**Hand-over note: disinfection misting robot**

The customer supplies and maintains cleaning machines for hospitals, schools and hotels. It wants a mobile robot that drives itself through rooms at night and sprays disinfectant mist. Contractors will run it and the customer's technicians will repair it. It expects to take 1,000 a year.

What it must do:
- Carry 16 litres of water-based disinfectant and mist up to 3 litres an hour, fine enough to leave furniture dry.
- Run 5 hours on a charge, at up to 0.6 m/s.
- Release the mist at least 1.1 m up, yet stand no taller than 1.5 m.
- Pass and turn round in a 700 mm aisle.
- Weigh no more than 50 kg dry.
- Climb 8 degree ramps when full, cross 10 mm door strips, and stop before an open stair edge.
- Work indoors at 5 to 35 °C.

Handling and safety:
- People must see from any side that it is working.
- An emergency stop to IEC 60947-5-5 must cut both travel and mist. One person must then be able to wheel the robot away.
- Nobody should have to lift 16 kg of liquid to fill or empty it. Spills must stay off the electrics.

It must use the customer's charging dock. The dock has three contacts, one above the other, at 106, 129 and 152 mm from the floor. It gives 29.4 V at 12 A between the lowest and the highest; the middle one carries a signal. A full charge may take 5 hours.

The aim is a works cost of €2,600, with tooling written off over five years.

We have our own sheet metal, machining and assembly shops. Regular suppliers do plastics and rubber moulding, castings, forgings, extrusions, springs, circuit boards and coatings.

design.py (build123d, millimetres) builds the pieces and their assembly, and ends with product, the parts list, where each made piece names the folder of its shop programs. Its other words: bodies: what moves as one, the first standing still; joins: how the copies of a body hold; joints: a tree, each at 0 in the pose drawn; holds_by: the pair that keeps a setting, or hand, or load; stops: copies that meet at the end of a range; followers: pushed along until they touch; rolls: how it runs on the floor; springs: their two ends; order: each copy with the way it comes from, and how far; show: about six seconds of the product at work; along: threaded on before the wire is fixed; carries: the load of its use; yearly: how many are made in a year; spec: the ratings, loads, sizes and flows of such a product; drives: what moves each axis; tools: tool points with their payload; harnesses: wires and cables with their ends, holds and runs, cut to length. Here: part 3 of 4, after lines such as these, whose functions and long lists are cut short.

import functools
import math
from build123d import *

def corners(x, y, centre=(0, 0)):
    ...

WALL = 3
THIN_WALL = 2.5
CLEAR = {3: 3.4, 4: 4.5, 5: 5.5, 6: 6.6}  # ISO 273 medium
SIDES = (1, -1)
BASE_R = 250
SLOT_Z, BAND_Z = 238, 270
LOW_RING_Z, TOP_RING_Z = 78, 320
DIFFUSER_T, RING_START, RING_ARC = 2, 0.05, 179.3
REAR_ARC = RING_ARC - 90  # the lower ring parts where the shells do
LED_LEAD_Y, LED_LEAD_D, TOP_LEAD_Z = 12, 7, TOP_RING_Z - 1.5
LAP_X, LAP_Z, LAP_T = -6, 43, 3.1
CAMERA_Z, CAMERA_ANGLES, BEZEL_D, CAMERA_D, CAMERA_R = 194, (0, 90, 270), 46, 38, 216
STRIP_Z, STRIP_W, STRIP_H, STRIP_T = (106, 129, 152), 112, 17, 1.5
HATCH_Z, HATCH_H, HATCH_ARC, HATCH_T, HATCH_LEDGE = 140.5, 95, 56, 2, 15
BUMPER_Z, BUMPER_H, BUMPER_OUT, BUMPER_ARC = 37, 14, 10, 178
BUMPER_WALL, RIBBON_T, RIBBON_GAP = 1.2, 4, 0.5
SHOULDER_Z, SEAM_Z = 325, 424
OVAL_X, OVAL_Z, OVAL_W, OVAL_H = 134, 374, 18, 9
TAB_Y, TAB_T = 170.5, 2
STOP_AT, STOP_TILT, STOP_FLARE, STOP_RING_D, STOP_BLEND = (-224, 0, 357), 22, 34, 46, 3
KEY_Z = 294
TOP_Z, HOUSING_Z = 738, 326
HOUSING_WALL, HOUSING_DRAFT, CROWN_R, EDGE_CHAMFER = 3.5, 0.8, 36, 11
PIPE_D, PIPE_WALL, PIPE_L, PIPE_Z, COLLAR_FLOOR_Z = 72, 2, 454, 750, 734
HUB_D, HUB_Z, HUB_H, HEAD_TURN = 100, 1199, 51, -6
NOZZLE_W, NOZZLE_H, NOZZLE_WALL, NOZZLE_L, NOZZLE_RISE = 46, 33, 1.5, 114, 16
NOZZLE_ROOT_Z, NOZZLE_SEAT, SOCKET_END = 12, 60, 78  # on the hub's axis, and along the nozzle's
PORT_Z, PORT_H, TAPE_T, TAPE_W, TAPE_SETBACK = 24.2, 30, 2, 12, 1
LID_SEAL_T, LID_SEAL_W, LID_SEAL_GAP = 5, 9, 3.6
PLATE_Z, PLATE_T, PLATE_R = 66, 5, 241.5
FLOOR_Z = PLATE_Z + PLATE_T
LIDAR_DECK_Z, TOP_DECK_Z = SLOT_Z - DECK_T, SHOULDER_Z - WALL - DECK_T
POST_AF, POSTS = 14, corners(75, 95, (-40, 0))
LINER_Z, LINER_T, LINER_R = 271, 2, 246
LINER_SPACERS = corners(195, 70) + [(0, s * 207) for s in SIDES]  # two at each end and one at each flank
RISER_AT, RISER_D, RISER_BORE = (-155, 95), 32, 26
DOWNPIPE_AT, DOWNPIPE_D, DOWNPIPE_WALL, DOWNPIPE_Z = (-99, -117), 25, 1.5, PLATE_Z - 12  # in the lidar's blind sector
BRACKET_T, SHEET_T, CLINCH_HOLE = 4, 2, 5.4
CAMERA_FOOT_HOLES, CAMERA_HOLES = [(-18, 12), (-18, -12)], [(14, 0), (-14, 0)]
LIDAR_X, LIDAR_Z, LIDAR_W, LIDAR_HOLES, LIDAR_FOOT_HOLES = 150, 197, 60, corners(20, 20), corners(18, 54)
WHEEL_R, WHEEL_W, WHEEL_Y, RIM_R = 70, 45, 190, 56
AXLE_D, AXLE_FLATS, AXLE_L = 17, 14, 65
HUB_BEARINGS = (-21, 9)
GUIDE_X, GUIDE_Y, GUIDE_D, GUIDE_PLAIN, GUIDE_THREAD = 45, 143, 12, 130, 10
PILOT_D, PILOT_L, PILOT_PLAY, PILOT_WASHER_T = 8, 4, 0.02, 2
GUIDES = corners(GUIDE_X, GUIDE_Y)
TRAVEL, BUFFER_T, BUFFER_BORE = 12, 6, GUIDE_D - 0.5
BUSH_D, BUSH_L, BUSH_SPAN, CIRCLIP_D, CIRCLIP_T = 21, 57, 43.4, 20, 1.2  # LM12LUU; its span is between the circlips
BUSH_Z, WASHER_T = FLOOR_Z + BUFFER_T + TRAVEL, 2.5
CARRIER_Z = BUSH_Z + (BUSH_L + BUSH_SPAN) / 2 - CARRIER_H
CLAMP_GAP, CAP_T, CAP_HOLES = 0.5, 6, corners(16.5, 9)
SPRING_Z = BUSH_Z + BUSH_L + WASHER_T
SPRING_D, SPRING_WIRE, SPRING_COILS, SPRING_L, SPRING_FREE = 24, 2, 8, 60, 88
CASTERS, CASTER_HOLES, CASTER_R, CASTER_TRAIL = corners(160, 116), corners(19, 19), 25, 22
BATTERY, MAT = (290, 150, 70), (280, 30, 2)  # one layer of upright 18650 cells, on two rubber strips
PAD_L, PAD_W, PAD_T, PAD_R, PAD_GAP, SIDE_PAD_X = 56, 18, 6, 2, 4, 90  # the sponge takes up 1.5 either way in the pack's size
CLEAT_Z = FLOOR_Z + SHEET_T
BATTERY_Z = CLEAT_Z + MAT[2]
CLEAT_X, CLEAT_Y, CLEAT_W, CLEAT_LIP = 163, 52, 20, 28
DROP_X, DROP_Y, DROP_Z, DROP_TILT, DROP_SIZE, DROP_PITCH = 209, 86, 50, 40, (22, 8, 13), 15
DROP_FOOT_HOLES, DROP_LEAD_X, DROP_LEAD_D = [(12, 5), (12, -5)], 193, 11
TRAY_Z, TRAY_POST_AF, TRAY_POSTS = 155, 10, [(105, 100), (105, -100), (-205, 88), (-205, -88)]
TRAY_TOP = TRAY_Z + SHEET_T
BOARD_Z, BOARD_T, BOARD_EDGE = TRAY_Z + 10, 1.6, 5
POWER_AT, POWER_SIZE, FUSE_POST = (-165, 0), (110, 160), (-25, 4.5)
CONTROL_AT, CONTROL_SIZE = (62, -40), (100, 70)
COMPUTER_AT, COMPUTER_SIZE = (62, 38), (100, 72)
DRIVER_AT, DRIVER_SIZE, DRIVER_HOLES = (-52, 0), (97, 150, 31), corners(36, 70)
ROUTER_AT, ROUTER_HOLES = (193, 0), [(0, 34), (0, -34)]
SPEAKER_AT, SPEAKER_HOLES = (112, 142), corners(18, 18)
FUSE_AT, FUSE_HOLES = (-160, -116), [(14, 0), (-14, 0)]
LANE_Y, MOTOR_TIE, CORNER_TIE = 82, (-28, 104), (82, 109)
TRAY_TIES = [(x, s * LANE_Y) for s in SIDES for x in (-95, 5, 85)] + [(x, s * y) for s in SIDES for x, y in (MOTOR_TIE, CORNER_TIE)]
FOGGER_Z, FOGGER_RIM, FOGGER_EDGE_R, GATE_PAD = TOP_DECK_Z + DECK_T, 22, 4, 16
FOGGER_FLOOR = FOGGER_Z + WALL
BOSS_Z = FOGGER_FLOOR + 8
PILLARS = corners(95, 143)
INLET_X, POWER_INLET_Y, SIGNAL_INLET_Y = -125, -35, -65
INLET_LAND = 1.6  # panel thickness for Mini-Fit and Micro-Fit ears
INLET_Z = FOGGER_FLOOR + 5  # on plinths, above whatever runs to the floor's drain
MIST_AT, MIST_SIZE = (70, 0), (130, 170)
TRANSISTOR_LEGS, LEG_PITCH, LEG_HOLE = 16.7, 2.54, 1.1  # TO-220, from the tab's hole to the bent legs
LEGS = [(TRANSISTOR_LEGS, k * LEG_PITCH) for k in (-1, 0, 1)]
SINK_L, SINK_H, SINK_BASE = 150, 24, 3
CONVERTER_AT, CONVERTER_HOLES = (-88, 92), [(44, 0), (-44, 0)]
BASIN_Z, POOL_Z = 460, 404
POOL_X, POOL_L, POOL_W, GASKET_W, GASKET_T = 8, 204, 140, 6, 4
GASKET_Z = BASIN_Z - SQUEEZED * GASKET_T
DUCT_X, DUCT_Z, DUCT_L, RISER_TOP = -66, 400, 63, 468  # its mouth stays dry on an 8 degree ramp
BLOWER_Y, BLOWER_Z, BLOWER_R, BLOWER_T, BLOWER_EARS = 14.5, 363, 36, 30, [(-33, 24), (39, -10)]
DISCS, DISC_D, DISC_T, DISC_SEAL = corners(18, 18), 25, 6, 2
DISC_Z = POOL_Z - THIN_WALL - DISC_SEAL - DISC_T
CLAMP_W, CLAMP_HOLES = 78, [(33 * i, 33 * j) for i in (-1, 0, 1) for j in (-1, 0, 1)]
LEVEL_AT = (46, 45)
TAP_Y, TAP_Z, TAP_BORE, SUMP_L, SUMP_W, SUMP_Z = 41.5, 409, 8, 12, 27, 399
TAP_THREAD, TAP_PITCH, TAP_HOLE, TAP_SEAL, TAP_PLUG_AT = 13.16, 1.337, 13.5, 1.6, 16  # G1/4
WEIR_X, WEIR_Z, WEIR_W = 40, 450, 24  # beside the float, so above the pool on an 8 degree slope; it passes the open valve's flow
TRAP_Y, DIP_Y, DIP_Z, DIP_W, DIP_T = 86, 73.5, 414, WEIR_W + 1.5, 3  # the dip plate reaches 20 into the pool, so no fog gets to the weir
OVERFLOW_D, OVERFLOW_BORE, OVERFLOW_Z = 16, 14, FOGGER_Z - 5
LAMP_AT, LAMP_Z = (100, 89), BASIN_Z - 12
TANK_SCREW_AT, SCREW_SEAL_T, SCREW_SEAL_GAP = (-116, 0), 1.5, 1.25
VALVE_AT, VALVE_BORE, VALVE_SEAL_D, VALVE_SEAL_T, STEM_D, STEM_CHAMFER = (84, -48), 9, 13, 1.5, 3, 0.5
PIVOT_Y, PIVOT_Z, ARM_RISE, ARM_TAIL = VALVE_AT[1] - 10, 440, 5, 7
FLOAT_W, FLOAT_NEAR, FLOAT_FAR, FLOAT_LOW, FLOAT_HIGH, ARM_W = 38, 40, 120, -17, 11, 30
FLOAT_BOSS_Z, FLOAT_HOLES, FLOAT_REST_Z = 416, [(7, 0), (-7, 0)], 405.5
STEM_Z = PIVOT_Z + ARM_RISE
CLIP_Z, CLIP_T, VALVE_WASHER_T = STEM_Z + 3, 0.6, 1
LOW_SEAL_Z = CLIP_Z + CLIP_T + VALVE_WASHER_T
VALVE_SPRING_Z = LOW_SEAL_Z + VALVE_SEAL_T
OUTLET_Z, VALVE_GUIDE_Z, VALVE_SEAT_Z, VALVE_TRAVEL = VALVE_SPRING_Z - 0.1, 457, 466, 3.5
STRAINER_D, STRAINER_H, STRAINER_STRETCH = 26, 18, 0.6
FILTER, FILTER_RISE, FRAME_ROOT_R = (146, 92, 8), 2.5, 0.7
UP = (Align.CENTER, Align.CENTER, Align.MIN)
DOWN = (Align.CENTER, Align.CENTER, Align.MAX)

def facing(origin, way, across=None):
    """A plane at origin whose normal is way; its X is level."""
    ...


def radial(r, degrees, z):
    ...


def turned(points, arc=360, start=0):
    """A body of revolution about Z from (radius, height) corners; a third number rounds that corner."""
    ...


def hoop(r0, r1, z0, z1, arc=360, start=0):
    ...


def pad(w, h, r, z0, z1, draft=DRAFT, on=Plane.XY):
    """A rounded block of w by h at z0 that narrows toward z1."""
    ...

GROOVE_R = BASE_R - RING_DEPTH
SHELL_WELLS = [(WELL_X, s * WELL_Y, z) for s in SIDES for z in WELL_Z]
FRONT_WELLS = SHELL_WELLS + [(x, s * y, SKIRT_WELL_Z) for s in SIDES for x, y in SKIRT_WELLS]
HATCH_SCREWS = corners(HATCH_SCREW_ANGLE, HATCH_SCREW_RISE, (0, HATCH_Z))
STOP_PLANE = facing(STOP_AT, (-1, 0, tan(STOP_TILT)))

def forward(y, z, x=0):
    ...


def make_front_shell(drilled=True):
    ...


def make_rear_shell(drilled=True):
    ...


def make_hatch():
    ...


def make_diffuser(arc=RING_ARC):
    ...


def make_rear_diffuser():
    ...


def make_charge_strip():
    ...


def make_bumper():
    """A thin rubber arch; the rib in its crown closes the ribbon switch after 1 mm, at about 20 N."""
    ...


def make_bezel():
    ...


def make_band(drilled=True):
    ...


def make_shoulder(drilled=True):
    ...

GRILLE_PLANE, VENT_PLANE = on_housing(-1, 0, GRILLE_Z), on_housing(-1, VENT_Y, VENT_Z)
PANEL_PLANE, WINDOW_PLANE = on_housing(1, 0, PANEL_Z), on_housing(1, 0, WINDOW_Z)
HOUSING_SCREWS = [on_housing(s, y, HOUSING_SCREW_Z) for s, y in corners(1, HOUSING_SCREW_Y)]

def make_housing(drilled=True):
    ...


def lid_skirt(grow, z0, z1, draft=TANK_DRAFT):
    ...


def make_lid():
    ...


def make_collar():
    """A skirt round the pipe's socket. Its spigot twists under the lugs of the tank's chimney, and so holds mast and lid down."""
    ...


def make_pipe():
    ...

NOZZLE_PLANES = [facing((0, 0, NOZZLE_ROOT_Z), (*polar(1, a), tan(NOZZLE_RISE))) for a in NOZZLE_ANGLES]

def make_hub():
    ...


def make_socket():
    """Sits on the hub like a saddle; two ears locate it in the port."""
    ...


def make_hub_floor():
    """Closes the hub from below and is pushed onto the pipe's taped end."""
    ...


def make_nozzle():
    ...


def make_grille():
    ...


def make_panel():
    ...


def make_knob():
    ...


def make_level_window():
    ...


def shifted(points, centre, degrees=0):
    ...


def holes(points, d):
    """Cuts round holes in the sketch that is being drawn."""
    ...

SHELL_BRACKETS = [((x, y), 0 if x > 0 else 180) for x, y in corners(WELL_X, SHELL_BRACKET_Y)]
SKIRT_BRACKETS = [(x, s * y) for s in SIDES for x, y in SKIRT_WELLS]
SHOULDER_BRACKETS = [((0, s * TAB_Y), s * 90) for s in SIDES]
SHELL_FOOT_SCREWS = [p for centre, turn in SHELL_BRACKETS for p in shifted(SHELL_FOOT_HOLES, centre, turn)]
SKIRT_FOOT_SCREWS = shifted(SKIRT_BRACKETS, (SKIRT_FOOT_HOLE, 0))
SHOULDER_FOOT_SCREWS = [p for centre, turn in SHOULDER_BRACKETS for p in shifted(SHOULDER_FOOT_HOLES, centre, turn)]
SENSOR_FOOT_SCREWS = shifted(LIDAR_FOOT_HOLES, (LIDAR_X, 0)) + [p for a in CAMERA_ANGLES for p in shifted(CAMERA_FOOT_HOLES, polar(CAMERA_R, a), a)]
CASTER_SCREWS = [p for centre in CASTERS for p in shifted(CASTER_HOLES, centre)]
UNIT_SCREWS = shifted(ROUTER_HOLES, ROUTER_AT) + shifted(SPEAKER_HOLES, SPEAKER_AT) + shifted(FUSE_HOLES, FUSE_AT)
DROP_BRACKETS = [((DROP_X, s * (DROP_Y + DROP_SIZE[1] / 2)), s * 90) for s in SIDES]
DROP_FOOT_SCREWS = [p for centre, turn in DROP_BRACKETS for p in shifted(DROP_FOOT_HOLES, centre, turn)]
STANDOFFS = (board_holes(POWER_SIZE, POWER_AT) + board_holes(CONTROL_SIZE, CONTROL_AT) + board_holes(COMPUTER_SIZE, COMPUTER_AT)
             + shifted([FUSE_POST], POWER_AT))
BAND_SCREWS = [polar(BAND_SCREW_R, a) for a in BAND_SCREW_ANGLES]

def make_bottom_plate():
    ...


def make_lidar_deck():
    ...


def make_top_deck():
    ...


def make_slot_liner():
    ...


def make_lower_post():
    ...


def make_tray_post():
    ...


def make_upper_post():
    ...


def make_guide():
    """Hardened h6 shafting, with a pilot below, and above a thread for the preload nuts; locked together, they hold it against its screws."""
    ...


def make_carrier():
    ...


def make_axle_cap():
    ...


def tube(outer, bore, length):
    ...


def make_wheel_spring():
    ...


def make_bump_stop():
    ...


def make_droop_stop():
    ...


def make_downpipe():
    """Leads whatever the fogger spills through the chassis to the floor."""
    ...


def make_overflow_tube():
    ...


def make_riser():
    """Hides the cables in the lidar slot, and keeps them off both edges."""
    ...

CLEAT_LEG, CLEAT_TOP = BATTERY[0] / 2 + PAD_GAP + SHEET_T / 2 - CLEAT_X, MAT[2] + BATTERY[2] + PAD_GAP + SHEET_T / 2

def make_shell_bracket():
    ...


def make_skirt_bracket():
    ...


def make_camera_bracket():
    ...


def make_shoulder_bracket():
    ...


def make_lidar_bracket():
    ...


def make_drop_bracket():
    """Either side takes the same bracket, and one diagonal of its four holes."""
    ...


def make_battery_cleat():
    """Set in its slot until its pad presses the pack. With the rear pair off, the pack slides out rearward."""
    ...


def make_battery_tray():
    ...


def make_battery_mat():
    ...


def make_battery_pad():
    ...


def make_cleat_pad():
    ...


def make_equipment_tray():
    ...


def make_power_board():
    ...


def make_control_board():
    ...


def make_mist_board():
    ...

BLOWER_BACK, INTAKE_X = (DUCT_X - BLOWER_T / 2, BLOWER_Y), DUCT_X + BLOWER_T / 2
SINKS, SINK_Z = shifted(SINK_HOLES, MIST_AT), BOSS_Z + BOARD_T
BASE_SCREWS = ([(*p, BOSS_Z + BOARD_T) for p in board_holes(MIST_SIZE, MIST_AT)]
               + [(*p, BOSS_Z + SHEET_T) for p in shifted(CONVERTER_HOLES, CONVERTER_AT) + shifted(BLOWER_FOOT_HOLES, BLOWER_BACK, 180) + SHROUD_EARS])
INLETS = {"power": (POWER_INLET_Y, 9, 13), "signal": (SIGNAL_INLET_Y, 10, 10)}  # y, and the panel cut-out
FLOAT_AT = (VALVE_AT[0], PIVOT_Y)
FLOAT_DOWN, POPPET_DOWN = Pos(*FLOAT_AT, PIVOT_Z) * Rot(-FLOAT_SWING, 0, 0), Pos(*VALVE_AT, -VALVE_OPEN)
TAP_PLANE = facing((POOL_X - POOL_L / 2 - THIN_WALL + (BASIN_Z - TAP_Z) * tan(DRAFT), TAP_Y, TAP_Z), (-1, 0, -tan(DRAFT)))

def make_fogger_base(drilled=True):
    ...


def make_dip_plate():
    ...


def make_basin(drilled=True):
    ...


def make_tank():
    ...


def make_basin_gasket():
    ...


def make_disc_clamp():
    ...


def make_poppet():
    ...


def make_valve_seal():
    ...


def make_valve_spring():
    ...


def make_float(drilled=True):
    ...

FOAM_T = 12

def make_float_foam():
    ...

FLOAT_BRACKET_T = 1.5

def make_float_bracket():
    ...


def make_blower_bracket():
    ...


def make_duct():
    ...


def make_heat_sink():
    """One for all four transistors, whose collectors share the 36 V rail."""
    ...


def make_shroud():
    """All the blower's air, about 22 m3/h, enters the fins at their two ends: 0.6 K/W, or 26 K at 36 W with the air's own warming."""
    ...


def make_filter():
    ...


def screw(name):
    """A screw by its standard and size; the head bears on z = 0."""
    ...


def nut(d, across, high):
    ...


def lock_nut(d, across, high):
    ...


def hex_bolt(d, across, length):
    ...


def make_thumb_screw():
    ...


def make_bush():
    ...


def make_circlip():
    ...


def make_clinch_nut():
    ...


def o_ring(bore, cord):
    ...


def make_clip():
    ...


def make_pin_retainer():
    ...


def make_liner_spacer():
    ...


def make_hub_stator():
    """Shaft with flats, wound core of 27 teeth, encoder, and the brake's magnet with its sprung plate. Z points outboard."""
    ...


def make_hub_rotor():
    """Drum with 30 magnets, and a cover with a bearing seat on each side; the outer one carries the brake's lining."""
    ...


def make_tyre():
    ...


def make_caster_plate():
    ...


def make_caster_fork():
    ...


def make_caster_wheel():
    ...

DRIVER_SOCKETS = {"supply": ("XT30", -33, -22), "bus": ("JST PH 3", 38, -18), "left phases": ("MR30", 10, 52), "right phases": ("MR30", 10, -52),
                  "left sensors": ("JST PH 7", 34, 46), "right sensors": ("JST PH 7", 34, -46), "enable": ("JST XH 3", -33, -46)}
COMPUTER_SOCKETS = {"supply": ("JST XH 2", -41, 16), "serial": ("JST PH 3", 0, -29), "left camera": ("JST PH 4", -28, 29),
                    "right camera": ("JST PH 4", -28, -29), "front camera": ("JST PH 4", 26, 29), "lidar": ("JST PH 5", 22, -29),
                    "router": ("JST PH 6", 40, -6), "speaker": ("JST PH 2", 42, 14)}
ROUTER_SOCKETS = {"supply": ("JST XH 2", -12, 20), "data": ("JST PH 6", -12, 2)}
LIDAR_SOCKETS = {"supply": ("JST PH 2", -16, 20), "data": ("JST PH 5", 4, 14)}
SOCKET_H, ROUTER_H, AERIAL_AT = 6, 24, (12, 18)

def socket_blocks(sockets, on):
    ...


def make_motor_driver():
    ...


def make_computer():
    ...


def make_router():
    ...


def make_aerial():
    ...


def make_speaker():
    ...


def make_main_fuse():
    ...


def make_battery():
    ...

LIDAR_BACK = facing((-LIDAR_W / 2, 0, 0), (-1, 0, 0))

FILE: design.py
def make_lidar():
    with BuildPart() as lidar:
        with BuildSketch():
            RectangleRounded(LIDAR_W, LIDAR_W, 6)
        extrude(amount=45)
        add(turned([(0, 45), (28, 45), (25, 66), (26, 66), (26, 70, 2), (0, 70)]))
        with Locations(*LIDAR_HOLES):
            Cylinder(3 / 2, 8, align=UP, mode=Mode.SUBTRACT)
        add(socket_blocks(LIDAR_SOCKETS, LIDAR_BACK))
    return lidar.part


CAMERA_L = BASE_R - 1.5 - CAMERA_R


def make_camera():
    """A lens in a ring of infrared lamps."""
    r = CAMERA_D / 2
    with BuildPart() as camera:
        add(turned([(0, 0), (r, 0), (r, CAMERA_L), (r - 2, CAMERA_L), (r - 3, CAMERA_L - 4), (7, CAMERA_L - 4), (7, CAMERA_L), (4.5, CAMERA_L),
                    (3.5, CAMERA_L - 2), (0, CAMERA_L - 1)]))
        with Locations((0, 0, CAMERA_L - 4)):
            with PolarLocations(11.5, 8):
                Cylinder(2, 2.5, align=UP)
        with Locations(*CAMERA_HOLES):
            Cylinder(3 / 2, 8, align=UP, mode=Mode.SUBTRACT)
        Box(13, 6, SOCKET_H, align=DOWN)
    return camera.part


def make_light_strip(arc=RING_ARC):
    with BuildPart() as strip:
        add(hoop(GROOVE_R, BASE_R - DIFFUSER_T, -4, 4, arc))
    return strip.part


def make_bumper_switch():
    with BuildPart() as ribbon:
        add(hoop(BASE_R, BASE_R + RIBBON_T, -3, 3, BUMPER_ARC - 4, 2 - BUMPER_ARC / 2))
    return ribbon.part


STOP_DEPTH, KEY_DEPTH = 26, 28


def make_stop_switch():
    with BuildPart() as switch:
        add(turned([(0, -STOP_DEPTH), (10, -STOP_DEPTH), (10, -14), (11, -14), (11, 1), (13.5, 1), (13.5, 5, 1), (7.05, 5), (7.05, -6), (0, -6)]))
    return switch.part


def make_stop_button():
    with BuildPart() as button:
        add(turned([(0, -2), (7, -2), (7, 9.5), (15, 9.5), (15, 16, 2.5), (0, 18)]))
    return button.part

def make_key_switch():
    with BuildPart() as switch:
        add(turned([(0, -KEY_DEPTH), (8.5, -KEY_DEPTH), (8.5, -14), (9.5, -14), (9.5, 0), (13, 0), (12, 2.5), (9.5, 2.5), (9.5, 2), (8, 2), (8, 2.5),
                    (6.05, 2.5), (6.05, -16), (0, -16)]))
    return switch.part


KEY_EYE, KEY_RING_R = 27, 8


def key_bow():
    """The key's head, round its eye; the blade leaves toward -Y."""
    with BuildSketch() as bow:
        with Locations((0, -6)):
            RectangleRounded(20, 21, 6)
        Circle(2.5, mode=Mode.SUBTRACT)
    return bow.sketch


def make_key():
    """The lock's barrel with the key in it."""
    with BuildPart() as key:
        add(hoop(0, 6, -16, 2.5))
        Box(7, 2, 12, align=UP)
        extrude(Plane((0, 0, KEY_EYE), (1, 0, 0), (0, -1, 0)) * key_bow(), amount=1.5, both=True)
    return key.part


def make_spare_key():
    with BuildPart() as key:
        extrude(key_bow(), amount=1.5, both=True)
        with BuildSketch():
            Polygon((-3.5, -15), (-3.5, -34), (0, -39), (3.5, -34), (2, -31), (3.5, -28), (2, -25), (3.5, -22), (3.5, -15), align=None)
        extrude(amount=1, both=True)
    return key.part


MOUNT_H = 4.5


def make_tie_mount():
    with BuildPart() as mount:
        Box(19, 19, 1.5, align=UP)
        Box(9, 7, MOUNT_H, align=UP)
        with Locations((0, 0, 1.5)):
            Box(5, 7, 1.8, align=UP, mode=Mode.SUBTRACT)
    return mount.part


def inlet(kind):
    """A panel coupler, pushed down into the fogger's floor until its ears spring out under the land."""
    _, w, h = INLETS[kind]
    with BuildPart() as coupler:
        Box(w - 0.1, h - 0.1, 16)
        Box(w + 5, h + 5, 2, align=UP)
        add(pad(5, h + 1.2, 0, -INLET_LAND - 0.05, -6, 9))
    return coupler.part


def make_blower():
    """Scroll with its outlet upward; Z runs from the back plate, -Z toward the intake."""
    outlet = NOZZLE_W - 2 * NOZZLE_WALL
    mouth_plane = Plane((BLOWER_R - outlet / 2, 0, -BLOWER_T / 2), (1, 0, 0), (0, 1, 0))
    with BuildPart() as scroll:
        with BuildSketch():
            Circle(BLOWER_R - 0.1)
            with Locations(*BLOWER_EARS):
                Circle(6)
            holes(BLOWER_EARS, CLEAR[4])
        extrude(amount=-BLOWER_T)
        add(pad(outlet, BLOWER_T, 1, 0, 49, 0, mouth_plane))
        add(pad(outlet - 3, BLOWER_T - 3, 0, 0, 49, 0, mouth_plane), mode=Mode.SUBTRACT)
        add([hoop(0, BLOWER_R - 2, 1.5 - BLOWER_T, -1.5), hoop(0, 24, -BLOWER_T, -10)], mode=Mode.SUBTRACT)
        add(hoop(0, 11, -14, -1.5))
    return scroll.part


def make_impeller():
    with BuildPart() as impeller:
        add(turned([(11.1, -2.5), (30, -2.5), (30, -4), (13, -4), (13, -16), (0, -16), (0, -14.1), (11.1, -14.1)]))
        with Locations((0, 0, -4)):
            with PolarLocations(26.5, 20):
                Box(6, 1, 22, rotation=(0, 0, 25), align=DOWN)
    return impeller.part


def make_transducer():
    with BuildPart() as disc:
        add(turned([(0, 0), (DISC_D / 2, 0), (DISC_D / 2, DISC_T), (9, DISC_T), (8.5, DISC_T - 1), (0, DISC_T - 1)]))
    return disc.part


def make_level_switch():
    """Two floats on one stem: the lower for a dry basin, the upper for one that nears the weir."""
    with BuildPart() as switch:
        add(turned([(0, -11), (4, -11), (4, 1.2), (7, 1.2), (7, 4), (3, 4), (3, 51), (5, 51), (5, 53), (0, 53)]))
        add([turned([(0, z), (9, z, 2), (9, z + 16, 2), (0, z + 16)]) for z in (12, 32)])
    return switch.part


TAP_PLUG = Plane((0, 0, TAP_PLUG_AT), (1, 0, 0), (0, 1, 0))


def make_drain_tap():
    """Threaded stub, flange, body and hose barb; Z points out of the basin."""
    r, stub = TAP_BORE / 2, TAP_THREAD / 2
    with BuildPart() as tap:
        add(turned([(r, -9), (stub, -9), (stub, 0), (10, 0), (10, 3), (9, 3), (9, 28, 1), (5.1, 28), (5.1, 36), (5.7, 36), (5.1, 42), (5.7, 42),
                    (4.8, 48), (r, 48)]))
        add(TAP_PLUG * hoop(0, 8, -9, 10))
        add([TAP_PLUG * hoop(0, 6.02, -7, 10), hoop(0, r, 0, 28)], mode=Mode.SUBTRACT)
    return tap.part


def make_tap_plug():
    """Shut while its wing stands across the tap."""
    with BuildPart() as plug:
        add(hoop(0, 6, -7, 13))
        add(pad(26, 4, 1.5, 11, 20))
        with Locations(Plane.YZ):
            Hole(TAP_BORE / 2)
    return plug.part


def make_strainer():
    r = STRAINER_D / 2
    with BuildPart() as cap:
        add(turned([(r, 0), (r + 1.5, 0), (r + 1.5, STRAINER_H, 1), (0, STRAINER_H), (0, STRAINER_H - 1.5), (r, STRAINER_H - 1.5)]))
        with PolarLocations(0, 6):
            add(hoop(r - 1, r + 2, 4, STRAINER_H - 3, 48), mode=Mode.SUBTRACT)
    return cap.part


def make_drop_sensor():
    """It looks along Z through two lenses."""
    with BuildPart() as sensor:
        Box(*DROP_SIZE)
        fillet(sensor.edges().filter_by(Axis.Y), 1.5)
        with Locations(*[(s * 3, 0, DROP_SIZE[2] / 2) for s in SIDES]):
            Hole(2.5, 0.5)
        with Locations(*[facing((s * DROP_PITCH / 2, 0, 0), (0, 1, 0)) for s in SIDES]):
            Hole(3.2 / 2)
    return sensor.part


def make_lamp():
    with BuildPart() as lamp:
        add(turned([(0, 0), (2.9, 0), (2.9, 1), (2.5, 1), (2.5, 8.6, 2.4), (0, 8.6)]))
    return lamp.part


def make_lid_seal():
    span = (TOP_Z - WALL - 0.5, TOP_Z - WALL - 0.5 - LID_SEAL_W)
    with BuildPart() as tape:
        add(lid_skirt(LID_SEAL_T, *span))
        add(lid_skirt(0.01, *span), mode=Mode.SUBTRACT)
    return tape.part


def make_converter():
    with BuildPart() as converter:
        with BuildSketch():
            RectangleRounded(98, 20, 4)
            holes(CONVERTER_HOLES, 3.2)
        extrude(amount=SHEET_T)
        Box(74, 60, 26, align=UP)
        with GridLocations(0, 7, 1, 9):
            Box(74, 2, 32, align=UP)
    return converter.part


def to220(legs=LEGS):
    with BuildPart() as body:
        with Locations((5, 0, 0)):
            Box(15.6, 10, 1.3, align=UP)
        with Locations((8.3, 0, 0)):
            Box(9, 10, 4.5, align=UP)
        Hole(3.6 / 2)
        for _, y in legs:
            with BuildSketch(Plane.XZ.offset(y)):
                near, far = TRANSISTOR_LEGS - 0.25, TRANSISTOR_LEGS + 0.25
                Polygon((12, 2.4), (near, 2.4), (near, -SINK_BASE), (far, -SINK_BASE), (far, 2.9), (12, 2.9), align=None)
            extrude(amount=0.4, both=True)
            with Locations((TRANSISTOR_LEGS, -y, -SINK_BASE)):
                Cylinder(LEG_HOLE / 2 - 0.03, BOARD_T + 1, align=DOWN)
    return body.part


def make_potentiometer():
    with BuildPart() as body:
        add(turned([(0, -12), (8.5, -12), (8.5, -HOUSING_WALL), (3.5, -HOUSING_WALL), (3.5, 4), (3.03, 4), (3.03, -8), (0, -8)]))
    return body.part


def make_pot_shaft():
    with BuildPart() as shaft:
        add(hoop(0, 3, -8, 16))
        with Locations((0, 3.5, 5)):
            Box(8, 4, 12, align=UP, mode=Mode.SUBTRACT)
    return shaft.part


# ---------------------------------------------------------------- Assembly

# Screws in metal threads take threadlocker; those that touch ABS have a nylon patch or a lock nut instead.
SCREWS = {"Caster screw": "ISO7380 M5x8", "Post screw": "ISO4762 M6x16", "Rod screw": "ISO4762 M5x12", "Bracket screw": "ISO7380 M5x10",
          "Cap screw": "ISO4762 M6x16", "Unit screw": "ISO7380 M3x6", "Tray screw": "ISO7380 M5x10",
          "Board screw": "ISO7380 M3x6", "Driver screw": "ISO7380 M4x8", "Sensor screw": "ISO7380 M3x8", "Hanger screw": "ISO7380 M4x6",
          "Guide screw": "ISO7380 M5x12", "Post stud": "ISO4026 M6x25", "Deck screw": "ISO7380 M6x12", "Liner screw": "ISO7380 M4x8",
          "Foot screw": "ISO7380 M4x8", "Band screw": "ISO7380 M4x8", "Shoulder screw": "ISO7380 M4x12", "Shell screw": "ISO7380 M4x8",
          "Lap screw": "ISO7380 M3x6", "Hatch screw": "ISO7380 M3x6", "Base screw": "TAPPING 2.9x9.5", "Sink screw": "ISO7380 M3x10",
          "Blower screw": "ISO4762 M4x40", "Clamp screw": "TAPPING 3.5x9.5", "Float screw": "TAPPING 2.9x9.5", "Basin screw": "TAPPING 4.2x13",
          "Housing screw": "ISO10642 M3x8", "Drop screw": "ISO7380 M3x10"}
FLIP = Rot(180, 0, 0)
HEAD = Pos(0, 0, HUB_Z) * Rot(0, 0, HEAD_TURN)
WHEEL_PLANES = [facing((0, s * WHEEL_Y, WHEEL_R), (0, s, 0)) for s in SIDES]
CAMERA_PLANES = [radial(CAMERA_R, a, CAMERA_Z) for a in CAMERA_ANGLES]
KEY_PLANE = facing((-BASE_R - 0.14, 0, KEY_Z), (-1, 0, 1 / 90))
BLOWER_PLANE = facing((*BLOWER_BACK, BLOWER_Z), (-1, 0, 0))
TAP_PLUG_PLANE = Plane(TAP_PLANE.offset(TAP_SEAL).location * TAP_PLUG.location)
DROP_PLANES = [Plane(Pos(DROP_X, s * DROP_Y, DROP_Z) * Rot(0, 180 - DROP_TILT, 0)) for s in SIDES]
DROP_SCREWS = [facing(plane.from_local_coords((k * DROP_PITCH / 2, 0, 0)), (0, -s, 0)) for plane, s in zip(DROP_PLANES, SIDES) for k in SIDES]
CLEATS = [Rot(0, 0, a) * Pos(CLEAT_X, s * CLEAT_Y, CLEAT_Z) for a in (0, 180) for s in SIDES]
SIDE_PADS = [facing((x, s * (BATTERY[1] / 2 + PAD_GAP), BATTERY_Z + 3 + PAD_W / 2), (0, -s, 0)) for x, s in corners(SIDE_PAD_X, 1)]
TOP_ARCS, REAR_ARCS = ([Pos(0, 0, z) * Rot(roll, 0, 0) * Rot(0, 0, start + RING_START) for roll in (0, 180)]
                       for z, start in ((TOP_RING_Z, 0), (LOW_RING_Z, 90)))
RING_PLACES = [Pos(0, 0, LOW_RING_Z) * Rot(0, 0, -RING_ARC / 2), *TOP_ARCS]
STUD_NUT_X = BASE_R - WALL - 1.04
RING_X, RING_T = STUD_NUT_X - 3.2, 0.8  # a ring terminal between two nuts
KEY_RING_AT = KEY_PLANE.from_local_coords((0, 0, KEY_EYE + 1.5)) + Vector(-KEY_RING_R + 0.6, 0, -2.5)
DECK_MOUNTS = {"left": (0, 125, 90), "right": (0, -125, 90), "middle": (0, -50, 90), "front": (150, 80, 0), "rear": (-145, -5, 90)}
DRIVER_MOUNTS = {"link": (0, 8), "left brake": (-14, 54), "right brake": (-14, -54)}
TIE_MOUNTS = {**{name: ("Lidar deck-1", Pos(x, y, LIDAR_DECK_Z) * Rot(0, 0, turn) * FLIP) for name, (x, y, turn) in DECK_MOUNTS.items()},
              **{name: ("Motor driver-1", Pos(DRIVER_AT[0] + x, y, TRAY_TOP + DRIVER_SIZE[2] - SOCKET_H)) for name, (x, y) in DRIVER_MOUNTS.items()},
              "riser": ("Slot liner-1", Pos(RISER_AT[0], 15, LINER_Z + LINER_T) * Rot(0, 0, -90)),
              "fogger": ("Fogger base-1", Pos(-50, -100, FOGGER_FLOOR)), "converter": ("Fogger base-1", Pos(5, 116, FOGGER_FLOOR)),
              **{f"cleat {k}": (f"Battery cleat-{k}", CLEATS[k - 1] * Pos(CLEAT_LEG + SHEET_T / 2, 0, 55) * Rot(0, 90, 0)) for k in (1, 2)}}


def spread(part, points, z, turn=Rot()):
    """A copy at each point of a plan, at one height."""
    return [Pos(x, y, z) * turn * part for x, y in points]


def seated(part, planes, lift=0):
    return [plane.offset(lift).location * part for plane in planes]


def placed(part, places):
    return [place * part for place in places]


if __name__ == "__main__":
    fastener = {name: screw(size) for name, size in SCREWS.items()}
    insert, screw_seal = hoop(1.5, 2, -4, 0), tube(9, 4.2, SCREW_SEAL_T)
    assembly = Compound(children=[
        Pos(0, 0, PLATE_Z) * make_bottom_plate(),  # Bottom plate-1
        *spread(make_caster_plate(), CASTERS, PLATE_Z),  # Caster plate
        *spread(make_caster_fork(), CASTERS, PLATE_Z),  # Caster fork
        *spread(make_caster_wheel(), shifted(CASTERS, (-CASTER_TRAIL, 0)), CASTER_R, Rot(90, 0, 0)),  # Caster wheel
        *spread(fastener["Caster screw"], CASTER_SCREWS, PLATE_Z - 2.5, FLIP),  # Caster screw
        *spread(make_lower_post(), POSTS, FLOOR_Z),  # Lower post
        *spread(fastener["Post screw"], POSTS, PLATE_Z, FLIP),  # Post screw
        *spread(make_guide(), GUIDES, FLOOR_Z),  # Guide
        *spread(make_tray_post(), TRAY_POSTS, FLOOR_Z),  # Tray post
        *spread(tube(15, 5.3, PILOT_WASHER_T), GUIDES, PLATE_Z, FLIP),  # Guide washer
        *spread(fastener["Rod screw"], GUIDES, PLATE_Z - PILOT_WASHER_T, FLIP),  # Rod screw
        *spread(fastener["Rod screw"], TRAY_POSTS, PLATE_Z, FLIP),  # Rod screw
        *placed(make_shell_bracket(), [Pos(*p, FLOOR_Z) * Rot(0, 0, a) for p, a in SHELL_BRACKETS]),  # Shell bracket
        *spread(make_skirt_bracket(), SKIRT_BRACKETS, PLATE_Z),  # Skirt bracket
        *spread(fastener["Bracket screw"], SHELL_FOOT_SCREWS, FLOOR_Z + BRACKET_T),  # Bracket screw
        *spread(fastener["Bracket screw"], SKIRT_FOOT_SCREWS, PLATE_Z - BRACKET_T, FLIP),  # Bracket screw
        *placed(make_drop_bracket(), [Pos(*p, PLATE_Z) * Rot(0, 0, a) for p, a in DROP_BRACKETS]),  # Drop bracket
        *seated(make_drop_sensor(), DROP_PLANES),  # Drop sensor
        *seated(fastener["Drop screw"], DROP_SCREWS, DROP_SIZE[1] / 2),  # Drop screw

        *spread(make_droop_stop(), GUIDES, FLOOR_Z),  # Droop stop
        *spread(make_carrier(), [(0, s * GUIDE_Y) for s in SIDES], CARRIER_Z),  # Carrier
        *spread(make_bush(), GUIDES, BUSH_Z),  # Bush
        *spread(make_circlip(), GUIDES, BUSH_Z + (BUSH_L + BUSH_SPAN) / 2),  # Circlip
        *spread(make_circlip(), GUIDES, BUSH_Z + (BUSH_L - BUSH_SPAN) / 2, FLIP),  # Circlip
        *spread(tube(24, 13, WASHER_T), GUIDES, BUSH_Z + BUSH_L),  # Seat washer
        *seated(make_hub_stator(), WHEEL_PLANES),  # Hub stator
        *seated(make_hub_rotor(), WHEEL_PLANES),  # Hub rotor
        *seated(make_tyre(), WHEEL_PLANES),  # Tyre
        *seated(tube(22.8, AXLE_D, 10), [p.offset(z) for p in WHEEL_PLANES for z in HUB_BEARINGS]),  # Hub bearing inner
        *seated(tube(35, 22.9, 10), [p.offset(z) for p in WHEEL_PLANES for z in HUB_BEARINGS]),  # Hub bearing outer
        *spread(make_axle_cap(), [(0, s * GUIDE_Y) for s in SIDES], WHEEL_R - AXLE_FLATS / 2 - CAP_T),  # Axle cap
        *spread(fastener["Cap screw"], [p for s in SIDES for p in shifted(CAP_HOLES, (0, s * GUIDE_Y))],
                WHEEL_R - AXLE_FLATS / 2 - CAP_T, FLIP),  # Cap screw
        *spread(make_bump_stop(), GUIDES, SPRING_Z + TRAVEL),  # Bump stop
        *spread(make_wheel_spring(), GUIDES, SPRING_Z),  # Wheel spring
        *spread(tube(30, 10.5, WASHER_T), GUIDES, SPRING_Z + SPRING_L),  # Preload washer
        *placed(nut(GUIDE_THREAD, 16, 5), [Pos(*p, SPRING_Z + SPRING_L + WASHER_T + z) for z in (0, 5) for p in GUIDES]),  # Preload nut

        Pos(0, 0, FLOOR_Z) * Rot(0, 0, 90) * make_battery_tray(),  # Battery tray-1
        Pos(0, 0, BATTERY_Z) * make_battery(),  # Battery-1
        *placed(make_battery_cleat(), CLEATS),  # Battery cleat
        *spread(make_battery_mat(), [(0, s * CLEAT_Y) for s in SIDES], CLEAT_Z),  # Battery mat
        *seated(make_battery_pad(), SIDE_PADS),  # Battery pad
        *placed(make_battery_pad(), [cleat * Pos(CLEAT_LEG - SHEET_T / 2, 0, CLEAT_TOP / 2) * Rot(0, -90, 0) for cleat in CLEATS]),  # Battery pad
        *placed(make_cleat_pad(), [cleat * Pos(CLEAT_LEG - CLEAT_LIP + CLEAT_W / 2, 0, CLEAT_TOP - SHEET_T / 2) * FLIP for cleat in CLEATS]),  # Cleat pad
        *spread(hex_bolt(5, 8, 10), corners(CLEAT_X, CLEAT_Y), CLEAT_Z + SHEET_T),  # Cleat screw
        Pos(*ROUTER_AT, FLOOR_Z) * make_router(),  # Router-1
        Pos(*ROUTER_AT, FLOOR_Z) * Pos(*AERIAL_AT, ROUTER_H) * make_aerial(),  # Aerial-1
        Pos(*SPEAKER_AT, FLOOR_Z) * make_speaker(),  # Speaker-1
        Pos(*FUSE_AT, FLOOR_Z) * make_main_fuse(),  # Main fuse-1
        *spread(fastener["Unit screw"], UNIT_SCREWS, FLOOR_Z + 3),  # Unit screw
        *spread(fastener["Unit screw"], DROP_FOOT_SCREWS, PLATE_Z - SHEET_T, FLIP),  # Unit screw
        Pos(0, 0, TRAY_Z) * make_equipment_tray(),  # Equipment tray-1
        *spread(tube(4.2, 3, 10), STANDOFFS, TRAY_Z),  # Standoff
        *spread(make_clinch_nut(), shifted(DRIVER_HOLES, DRIVER_AT), TRAY_Z, FLIP),  # Driver nut
        *spread(fastener["Tray screw"], TRAY_POSTS, TRAY_TOP),  # Tray screw
        Pos(*POWER_AT, BOARD_Z) * make_power_board(),  # Power board-1
        Pos(*CONTROL_AT, BOARD_Z) * make_control_board(),  # Control board-1
        Pos(*COMPUTER_AT, BOARD_Z) * make_computer(),  # Computer-1
        *spread(fastener["Board screw"], STANDOFFS, BOARD_Z + BOARD_T),  # Board screw
        Pos(*DRIVER_AT, TRAY_TOP) * make_motor_driver(),  # Motor driver-1
        *spread(fastener["Driver screw"], shifted(DRIVER_HOLES, DRIVER_AT), TRAY_TOP + 3),  # Driver screw

        Pos(0, 0, LIDAR_DECK_Z) * make_lidar_deck(),  # Lidar deck-1
        Pos(LIDAR_X, 0, LIDAR_DECK_Z) * Rot(0, 0, 90) * make_lidar_bracket(),  # Lidar bracket-1
        Pos(LIDAR_X, 0, LIDAR_Z) * make_lidar(),  # Lidar-1
        *placed(make_camera_bracket(), [Rot(0, 0, a) * Pos(CAMERA_R, 0, LIDAR_DECK_Z) for a in CAMERA_ANGLES]),  # Camera bracket
        *seated(make_camera(), CAMERA_PLANES),  # Camera
        *seated(make_bezel(), CAMERA_PLANES, CAMERA_L + 2),  # Bezel
        *spread(fastener["Sensor screw"], shifted(LIDAR_HOLES, (LIDAR_X, 0)), LIDAR_Z - SHEET_T, FLIP),  # Sensor screw
        *placed(fastener["Sensor screw"], [p.location * Pos(*h, -SHEET_T) * FLIP for p in CAMERA_PLANES for h in CAMERA_HOLES]),  # Sensor screw
        *spread(fastener["Hanger screw"], SENSOR_FOOT_SCREWS, LIDAR_DECK_Z - SHEET_T, FLIP),  # Hanger screw
        *spread(fastener["Guide screw"], GUIDES, SLOT_Z),  # Guide screw
        *spread(fastener["Post stud"], POSTS, SLOT_Z + 11),  # Post stud
        *spread(make_upper_post(), POSTS, SLOT_Z),  # Upper post
        Pos(*RISER_AT, SLOT_Z) * make_riser(),  # Riser-1
        Pos(0, 0, LINER_Z) * make_slot_liner(),  # Slot liner-1
        *spread(make_liner_spacer(), LINER_SPACERS, LINER_Z + LINER_T),  # Liner spacer
        *spread(fastener["Liner screw"], LINER_SPACERS, LINER_Z, FLIP),  # Liner screw
        Pos(0, 0, TOP_DECK_Z) * make_top_deck(),  # Top deck-1
        *spread(fastener["Deck screw"], POSTS, FOGGER_Z),  # Deck screw
        Pos(*DOWNPIPE_AT, DOWNPIPE_Z) * make_downpipe(),  # Downpipe-1
        *placed(make_shoulder_bracket(), [Pos(*p, FOGGER_Z) * Rot(0, 0, a) for p, a in SHOULDER_BRACKETS]),  # Shoulder bracket
        *spread(fastener["Foot screw"], SHOULDER_FOOT_SCREWS, FOGGER_Z + BRACKET_T),  # Foot screw
        *placed(make_tie_mount(), [place for _, place in TIE_MOUNTS.values()]),  # Tie mount

        Location() * make_front_shell(),  # Front shell-1
        Rot(0, 0, 180) * make_rear_shell(),  # Rear shell-1
        *seated(fastener["Shell screw"], [forward(y, z, x) for x, y, z in FRONT_WELLS], WALL),  # Shell screw
        *seated(fastener["Shell screw"], [facing((-x, y, z), (-1, 0, 0)) for x, y, z in SHELL_WELLS], WALL),  # Shell screw
        *seated(fastener["Lap screw"], [facing((LAP_X, s * BASE_R, LAP_Z), (0, s, 0)) for s in SIDES]),  # Lap screw
        *seated(hoop(1.5, 2, -3, 0), [facing((LAP_X, s * (BASE_R - WALL - 0.15), LAP_Z), (0, s, 0)) for s in SIDES]),  # Lap insert
        *placed(make_charge_strip(), [Pos(0, 0, z) for z in STRIP_Z]),  # Charge strip
        *seated(hoop(0, 2, 0, 16), [facing((BASE_R, 0, z), (-1, 0, 0)) for z in STRIP_Z]),  # Charge stud
        *seated(nut(4, 7, 3.2), [facing((x, 0, z), (-1, 0, 0)) for x in (STUD_NUT_X, RING_X - RING_T) for z in STRIP_Z]),  # Charge nut
        Pos(0, 0, BUMPER_Z) * make_bumper_switch(),  # Bumper switch-1
        Pos(0, 0, BUMPER_Z) * make_bumper(),  # Bumper-1
        Pos(0, 0, HATCH_Z) * Rot(0, 0, 180) * make_hatch(),  # Hatch-1
        *seated(insert, [radial(BASE_R - HATCH_T, 180 + a, z) for a, z in HATCH_SCREWS]),  # Hatch insert
        *seated(fastener["Hatch screw"], [radial(BASE_R, 180 + a, z) for a, z in HATCH_SCREWS]),  # Hatch screw
        *placed(make_light_strip(), RING_PLACES),  # Light strip
        *placed(make_diffuser(), RING_PLACES),  # Diffuser
        *placed(make_light_strip(REAR_ARC), REAR_ARCS),  # Rear light strip
        *placed(make_rear_diffuser(), REAR_ARCS),  # Rear diffuser
        Location() * make_band(),  # Band-1
        *spread(fastener["Band screw"], BAND_SCREWS, SHOULDER_Z),  # Band screw
        KEY_PLANE.location * make_key_switch(),  # Key switch-1
        KEY_PLANE.location * make_key(),  # Key-1
        KEY_PLANE.offset(-WALL - 3.3).location * nut(19, 22, 3),  # Key nut-1
        Pos(KEY_RING_AT) * Rot(90, 0, 0) * o_ring(2 * KEY_RING_R - 1, 1),  # Key ring-1
        Pos(KEY_RING_AT) * forward(0, -KEY_RING_R - 1.8).location * make_spare_key(),  # Spare key-1
        Location() * make_shoulder(),  # Shoulder-1
        *seated(fastener["Shoulder screw"], [facing((x, s * TAB_Y, OVAL_Z), (0, s, 0)) for x, s in corners(OVAL_X, 1)], TAB_T),  # Shoulder screw
        STOP_PLANE.location * tube(STOP_RING_D, 22.3, 1),  # Stop ring-1
        STOP_PLANE.location * make_stop_switch(),  # Stop switch-1
        STOP_PLANE.location * make_stop_button(),  # Stop button-1
        STOP_PLANE.offset(-WALL - 4).location * nut(22, 26, 4),  # Stop nut-1

        Location() * make_fogger_base(),  # Fogger base-1
        *seated(insert, HOUSING_SCREWS, -HOUSING_WALL - 0.1),  # Base insert
        Pos(INLET_X, POWER_INLET_Y, INLET_Z) * inlet("power"),  # Power inlet-1
        Pos(INLET_X, SIGNAL_INLET_Y, INLET_Z) * inlet("signal"),  # Signal inlet-1
        Pos(*MIST_AT, BOSS_Z) * make_mist_board(),  # Mist board-1
        Pos(SINKS[0][0], 0, SINK_Z) * Rot(0, 0, -90) * make_heat_sink(),  # Heat sink-1
        *spread(to220(), SINKS[:-1], SINK_Z + SINK_BASE),  # Transistor
        Pos(*SINKS[-1], SINK_Z + SINK_BASE) * to220(LEGS[::2]),  # Thermostat-1
        *spread(fastener["Sink screw"], SINKS, SINK_Z + SINK_BASE + 1.3),  # Sink screw
        *spread(nut(3, 5.5, 2.4), SINKS, BOSS_Z - 2.4),  # Sink nut
        Pos(*CONVERTER_AT, BOSS_Z) * make_converter(),  # Converter-1
        Pos(*BLOWER_BACK, BOSS_Z) * Rot(0, 0, 180) * make_blower_bracket(),  # Blower bracket-1
        BLOWER_PLANE.location * make_blower(),  # Blower-1
        BLOWER_PLANE.location * make_impeller(),  # Impeller-1
        *placed(fastener["Blower screw"], [BLOWER_PLANE.location * Pos(*p, -BLOWER_T) * FLIP for p in BLOWER_EARS]),  # Blower screw
        *placed(lock_nut(4, 7, 5), [BLOWER_PLANE.location * Pos(*p, SHEET_T) for p in BLOWER_EARS]),  # Blower nut
        Location() * make_shroud(),  # Shroud-1
        *placed(fastener["Base screw"], [Pos(p) for p in BASE_SCREWS]),  # Base screw
        Pos(DUCT_X, 0, DUCT_Z) * Rot(0, 0, 90) * make_duct(),  # Duct-1
        Location() * make_basin(),  # Basin-1
        Pos(WEIR_X, DIP_Y - DIP_T / 2, GASKET_Z) * Rot(-90, 0, 0) * make_dip_plate(),  # Dip plate-1
        *spread(o_ring(20, 2.5), DISCS, DISC_Z + DISC_T + DISC_SEAL / 2),  # Disc seal
        *spread(make_transducer(), DISCS, DISC_Z),  # Transducer
        Pos(0, 0, DISC_Z - SHEET_T) * make_disc_clamp(),  # Disc clamp-1
        *spread(fastener["Clamp screw"], CLAMP_HOLES, DISC_Z - SHEET_T, FLIP),  # Clamp screw
        Pos(*LEVEL_AT, POOL_Z + 0.6) * o_ring(8, 1.5),  # Level seal-1
        Pos(*LEVEL_AT, POOL_Z) * make_level_switch(),  # Level switch-1
        Pos(*LEVEL_AT, POOL_Z - THIN_WALL - 4) * nut(8, 13, 4),  # Level nut-1
        Pos(*FLOAT_AT, FLOAT_BOSS_Z) * make_float_bracket(),  # Float bracket-1
        *spread(fastener["Float screw"], shifted(FLOAT_HOLES, FLOAT_AT), FLOAT_BOSS_Z + FLOAT_BRACKET_T),  # Float screw

        FLOAT_DOWN * make_float(),  # Float-1
        *placed(make_float_foam(), [FLOAT_DOWN * Pos(0, (FLOAT_FAR + FLOAT_NEAR) / 2, FLOAT_HIGH - THIN_WALL - k * FOAM_T)
                                    for k in (1, 2)]),  # Float foam
        forward(PIVOT_Y, PIVOT_Z, FLOAT_AT[0] - 20).location * hoop(0, 1.5, 0, 40),  # Float pin-1
        *seated(make_pin_retainer(), [facing((*FLOAT_AT, PIVOT_Z), (s, 0, 0)) for s in SIDES], ARM_W / 2 + FLOAT_BRACKET_T + 0.8),  # Pin retainer
        *spread(screw_seal, PILLARS, BASIN_Z),  # Screw seal
        *spread(fastener["Basin screw"], PILLARS, BASIN_Z + SCREW_SEAL_GAP),  # Basin screw
        Pos(POOL_X, 0, GASKET_Z) * make_basin_gasket(),  # Basin gasket-1
        Pos(*DOWNPIPE_AT, OVERFLOW_Z) * make_overflow_tube(),  # Overflow tube-1
        Pos(*LAMP_AT, LAMP_Z) * make_lamp(),  # Level lamp-1
        TAP_PLANE.offset(TAP_SEAL / 2).location * o_ring(14, 2),  # Tap seal-1
        TAP_PLANE.offset(TAP_SEAL).location * make_drain_tap(),  # Drain tap-1
        TAP_PLUG_PLANE.location * make_tap_plug(),  # Tap plug-1
        TAP_PLANE.offset(-THIN_WALL - 4).location * nut(TAP_THREAD, 17, 4),  # Tap nut-1

        Location() * make_housing(),  # Housing-1
        *seated(fastener["Housing screw"], HOUSING_SCREWS, -0.04),  # Housing screw
        WINDOW_PLANE.location * make_level_window(),  # Level window-1
        PANEL_PLANE.offset(-1).location * make_panel(),  # Panel-1
        PANEL_PLANE.location * make_potentiometer(),  # Potentiometer-1
        PANEL_PLANE.location * make_pot_shaft(),  # Pot shaft-1
        PANEL_PLANE.offset(1).location * nut(7, 10, 2),  # Pot nut-1
        PANEL_PLANE.offset(2).location * make_knob(),  # Knob-1
        PANEL_PLANE.offset(6.5).location * tube(10.1, 9.3, 4),  # Knob clip-1
        GRILLE_PLANE.location * make_grille(),  # Grille-1
        GRILLE_PLANE.location * Pos(0, FILTER_RISE, -1.5 - FILTER[2]) * make_filter(),  # Filter-1

        Location() * make_tank(),  # Tank-1
        Pos(*TANK_SCREW_AT, WEIR_Z) * FLIP * hoop(2, 2.5, -6, 0),  # Tank insert-1
        Pos(*TANK_SCREW_AT, WEIR_Z - THIN_WALL) * FLIP * screw_seal,  # Screw seal-5
        Pos(*TANK_SCREW_AT, WEIR_Z - THIN_WALL - SCREW_SEAL_GAP) * FLIP * make_thumb_screw(),  # Thumb screw-1
        Pos(*VALVE_AT, BASIN_Z + THIN_WALL) * make_strainer(),  # Strainer-1
        POPPET_DOWN * Pos(Z=STEM_Z) * make_poppet(),  # Poppet-1
        *placed(make_valve_seal(), [POPPET_DOWN * Pos(Z=z) for z in (VALVE_SEAT_Z + VALVE_TRAVEL, LOW_SEAL_Z)]),  # Valve seal
        POPPET_DOWN * Pos(Z=VALVE_SPRING_Z) * make_valve_spring(),  # Valve spring-1
        POPPET_DOWN * Pos(Z=CLIP_Z + CLIP_T) * tube(12, 3.2, VALVE_WASHER_T),  # Valve washer-1
        POPPET_DOWN * Pos(Z=CLIP_Z) * make_clip(),  # Valve clip-1
        Location() * make_lid(),  # Lid-1
        Location() * make_lid_seal(),  # Lid seal-1
        Pos(0, 0, TOP_Z) * make_collar(),  # Collar-1
        Pos(0, 0, PIPE_Z) * make_pipe(),  # Pipe-1
        *placed(tube(PIPE_D + 2 * TAPE_T, PIPE_D + 0.06, TAPE_W),
                [Pos(0, 0, PIPE_Z + z) for z in (PIPE_L - TAPE_SETBACK - TAPE_W, TAPE_SETBACK)]),  # Sealing tape
        HEAD * make_hub_floor(),  # Hub floor-1
        HEAD * make_hub(),  # Hub-1
        *placed(make_socket(), [HEAD * plane.location for plane in NOZZLE_PLANES]),  # Socket
        *placed(make_nozzle(), [HEAD * plane.offset(NOZZLE_SEAT).location for plane in NOZZLE_PLANES]),  # Nozzle
    ])


# ---------------------------------------------------------------- Wiring
# Rails. VBAT: battery, 25.9 V, 19 A with every load at its rating, behind the 25 A main fuse.
#   VLOG: 1.4 A, through a 3 A fuse and relay K1, whose coil the key switch feeds.
#   ARMED: the driver's enable input and the precharge resistor, from VLOG through relay K4 and a 0.2 A fuse.
#   VRUN: 17.5 A, through the 30 A relay K2; it gives VDRV (15 A fuse) and VFOG (7.5 A fuse). The coils of K2 and K4 hang between key and
#     stop button above and the control board's RUN_EN below, so each of the three takes away supply, precharge and enable together.
#     The control board closes K2 by BYPASS once VRUN has risen, and reads VRUN after a stop to find a welded contact.
#   12 V 2 A and 5 V 1.8 A: converters on the power board, from VLOG, so the computer stays on after a stop. Each branch has a fuse that holds
#     1.7 times its load or more: computer 1.5 A, lidar and router 0.5, control board 0.55, upper lights 0.8, rear lights 0.4.
#   +36V 3.7 A: step-up converter in the fogger, behind a relay in series with the level switch and the heat sink's thermostat.
#   +24V 0.5 A: for the blower, stepped down from +36V on the mist board.
#   CHG: 29.4 V 12 A from the dock, through relay K3. The dock feeds its coil by the middle strip, so a flat or switched-off robot charges.
#     Away from the dock, the charger plugs into an XT30 socket behind the hatch, on the same 15 A fuse.
# Hub motors, their Hall sensors and encoders: motor driver, by the motor leads; it takes its orders over CAN.
# Brakes, 0.4 A: power board, by the motor leads. Springs apply them with 4 N m each, against 3.1 when full on 8 degrees. They are lifted by the
#   enabled driver's LIFT output, or straight from the battery by the key's third position, in which all else is off and the robot is pushed.
# Lidar, cameras, router, speaker: computer. Dock sense, liquid level, light data, drop sensors: control board.
# Bumper: an analogue input of the control board, which drops RUN_EN when it is pressed or its end resistor is missing.
# Drop sensors: each pulls its input low while it sees the floor. Without that the motors stop the robot within 100 mm, and RUN_EN drops.
# Transducers, blower, knob, both level switches, thermostat, level lamp: mist board.

LINK_NETS = ["+5V", "GND", "RUN_EN", "STOP_SENSE", "DOCK_SENSE", "BAT_SENSE", "LIGHT", "MIST_EN", "LEVEL", "RUN_SENSE", "BYPASS"]
PANEL_NETS = ["KEY_IN", "KEY", "GND", "RELEASE", "KEY", "STOP", "MIST_EN", "LEVEL", "GND"]
ENABLE_NETS, BRAKE_NETS, LEVEL_NETS = ["ARMED", "GND", "LIFT"], ["BRAKE", "GND"], ["VAUX", "WET", "HIGH"]
LIGHT_NETS, BUMPER_NETS = ["+5V", "LIGHT", "GND"], ["BUMPER", "GND"]
LIGHT_CORES, BUMPER_CORES = list(zip(LIGHT_NETS, ("red", "green", "black"))), list(zip(BUMPER_NETS, ("white", "black")))
USB_CORES = [("+5V", "red"), ("D-", "white"), ("D+", "green"), ("GND", "black")]
KNOB_CORES = [("+36V", "red", 3), ("WIPER", "white", 2), ("KNOB_LOW", "black", 1)]  # the potentiometer's pin 3 is clockwise: most mist
ETHERNET = [("TX+", "orange"), ("TX-", "white"), ("RX+", "green"), ("RX-", "grey"), ("GND", "black")]
MOTOR_SENSORS = [("+5V", "red"), ("GND", "black"), ("HALL_U", "yellow"), ("HALL_V", "green"), ("HALL_W", "blue"), ("ENC_A", "white"), ("ENC_B", "grey")]
ABOVE, BELOW, FRONT, REAR, LEFT, RIGHT = (0, 0, 1), (0, 0, -1), (1, 0, 0), (-1, 0, 0), (0, 1, 0), (0, -1, 0)
HANDS = [(1, "left", 1), (2, "right", -1)]  # copy, name, side


def end(copy, by, spot, out, row=FRONT, **more):
    return {"on": copy, "by": by, "at": list(spot), "out": list(out), "row": list(row), **more}


def header(board, ref, **more):
    return {"board": f"{board} board-1", "ref": ref, **more}


def top_socket(copy, sockets, centre, z, name, **more):
    plug, x, y = sockets[name]
    return end(copy, plug, (centre[0] + x, centre[1] + y, z), ABOVE, **more)


on_driver = functools.partial(top_socket, "Motor driver-1", DRIVER_SOCKETS, DRIVER_AT, TRAY_TOP + DRIVER_SIZE[2])
on_computer = functools.partial(top_socket, "Computer-1", COMPUTER_SOCKETS, COMPUTER_AT, BOARD_Z + BOARD_T + SOCKET_H)
on_router = functools.partial(top_socket, "Router-1", ROUTER_SOCKETS, ROUTER_AT, FLOOR_Z + ROUTER_H + SOCKET_H)


def on_lidar(name):
    plug, x, y = LIDAR_SOCKETS[name]
    return end("Lidar-1", plug, LIDAR_BACK.from_local_coords((x, y, SOCKET_H)) + Vector(LIDAR_X, 0, LIDAR_Z), REAR, LEFT)


def on_strip(copy, side, z, out=FRONT):
    return end(copy, "lead", (-out[0] * math.sqrt(GROOVE_R ** 2 - LED_LEAD_Y ** 2), side * LED_LEAD_Y, z), out, LEFT, pitch=1.2)


def inline(by, spot, out, mates, row=LEFT, **more):
    """One half of the plug pair at which a cover parts from the chassis."""
    return {"by": by, "at": spot, "out": out, "row": row, "mates": mates, **more}


def mount(name):
    return f"Tie mount-{list(TIE_MOUNTS).index(name) + 1}"


def tie(copy, spot, along=FRONT):
    return {"tie": copy, "at": list(spot), "along": list(along)}


def mounted(name, bundle):
    """A tie through one of the mounts, round a bundle of that diameter."""
    plane = Plane(TIE_MOUNTS[name][1])
    return tie(mount(name), plane.offset(MOUNT_H + bundle / 2 + 0.2).origin, plane.x_dir)


def fork(spot, along):
    return {"at": list(spot), "along": list(along)}


def lane(side, high):
    return {f"t{k}": tie("Equipment tray-1", (x, y, TRAY_TOP + high)) for k, (x, y) in enumerate([p for p in TRAY_TIES if p[1] == side * LANE_Y], 1)}


def corner_tie(side):
    return {"t": tie("Equipment tray-1", (CORNER_TIE[0], side * CORNER_TIE[1], TRAY_TOP + 2.4))}


def wires(a, b, size, amps, nets, first=1):
    """Pin by pin from a, starting at its pin first, to b; nets are (name, colour) pairs."""
    return [[net, f"{a}.{first + k}", f"{b}.{k + 1}", f"{size} {colour}", amps] for k, (net, colour) in enumerate(nets)]


def lead(name, after, a, b, way, conductors, holds=None, cover=None):
    """A harness of one run, from end a to end b."""
    run = ["a", *way, "b"]
    return {"name": name, "after": after, "ends": {"a": a, "b": b}, "holds": holds or {}, "runs": [{"via": run, "cover": cover} if cover else run],
            **({"cables": [{**conductors, "from": "a", "to": "b"}]} if isinstance(conductors, dict) else {"wires": conductors})}


def light_cores(rail):
    return [(rail, "red"), *LIGHT_CORES[1:]]


def light_wires(plug, rail, amps):
    return wires(plug, "left", "AWG26", amps, light_cores(rail)) + wires(plug, "right", "AWG26", amps, light_cores(rail), 4)


def motor_lead(k, hand, s):
    """Leaves the hollow shaft, and takes up the suspension's travel in a loop."""
    y = s * MOTOR_TIE[1]
    return {"name": f"{hand} motor lead".capitalize(), "after": TRAY_FITTED,
            "ends": {"motor": end(f"Hub stator-{k}", "lead", (0, s * (WHEEL_Y - AXLE_L), WHEEL_R), (0, -s, 0), ABOVE, pitch=1),
                     "phases": on_driver(f"{hand} phases"), "sensors": on_driver(f"{hand} sensors"),
                     "brake": header("Power", f"J{k + 10}", keyed="alike, either socket serves")},
            "holds": {"t": tie("Equipment tray-1", (MOTOR_TIE[0], y, TRAY_TOP + 3.4)), "m": mounted(f"{hand} brake", 2)},
            "runs": [{"via": ["motor", 180, [-25, y, 72], [-72, y, 115], "t"], "cover": "sleeve"},
                     ["t", 120, [-12, s * 98, 185], [-32, s * 68, 216], "phases"], ["t", 110, [-4, s * 92, 180], [-13, s * 60, 205], "sensors"],
                     {"via": ["t", 120, [-16, s * 108, 178], [-46, s * 86, 192], [-54, s * 64, 191], "m", 75, [-102, s * 62, 198], "brake"], "cover": "twisted"}],
            "wires": wires("motor", "phases", "AWG18 silicone", 6, [("U", "yellow"), ("V", "green"), ("W", "blue")])
            + wires("motor", "sensors", "AWG28 flex", 0.05, MOTOR_SENSORS, 4)
            + wires("motor", "brake", "AWG26 flex", 0.25, zip(BRAKE_NETS, ("orange", "brown")), 11)}


def drop_nets(hand):
    return ["+5V", f"DROP_{hand.upper()}", "GND"]


def drop_lead(k, hand, s, way):
    """Up through the bottom plate, and along a front cleat of the battery."""
    plane = DROP_PLANES[k - 1]
    return lead(f"{hand} drop lead".capitalize(), TRAY_FITTED,
                end(f"Drop sensor-{k}", "lead", plane.offset(-DROP_SIZE[2] / 2).origin, -plane.z_dir, LEFT, pitch=1),
                header("Control", f"J{k + 5}", keyed="alike, either socket serves"),
                [102, [DROP_LEAD_X, s * DROP_Y, FLOOR_Z], [165, s * 60, 105], "t", *way],
                wires("a", "b", "AWG28", 0.02, zip(drop_nets(hand), ("brown", "black", "blue"))), {"t": mounted(f"cleat {k}", 3)}, "sleeve")
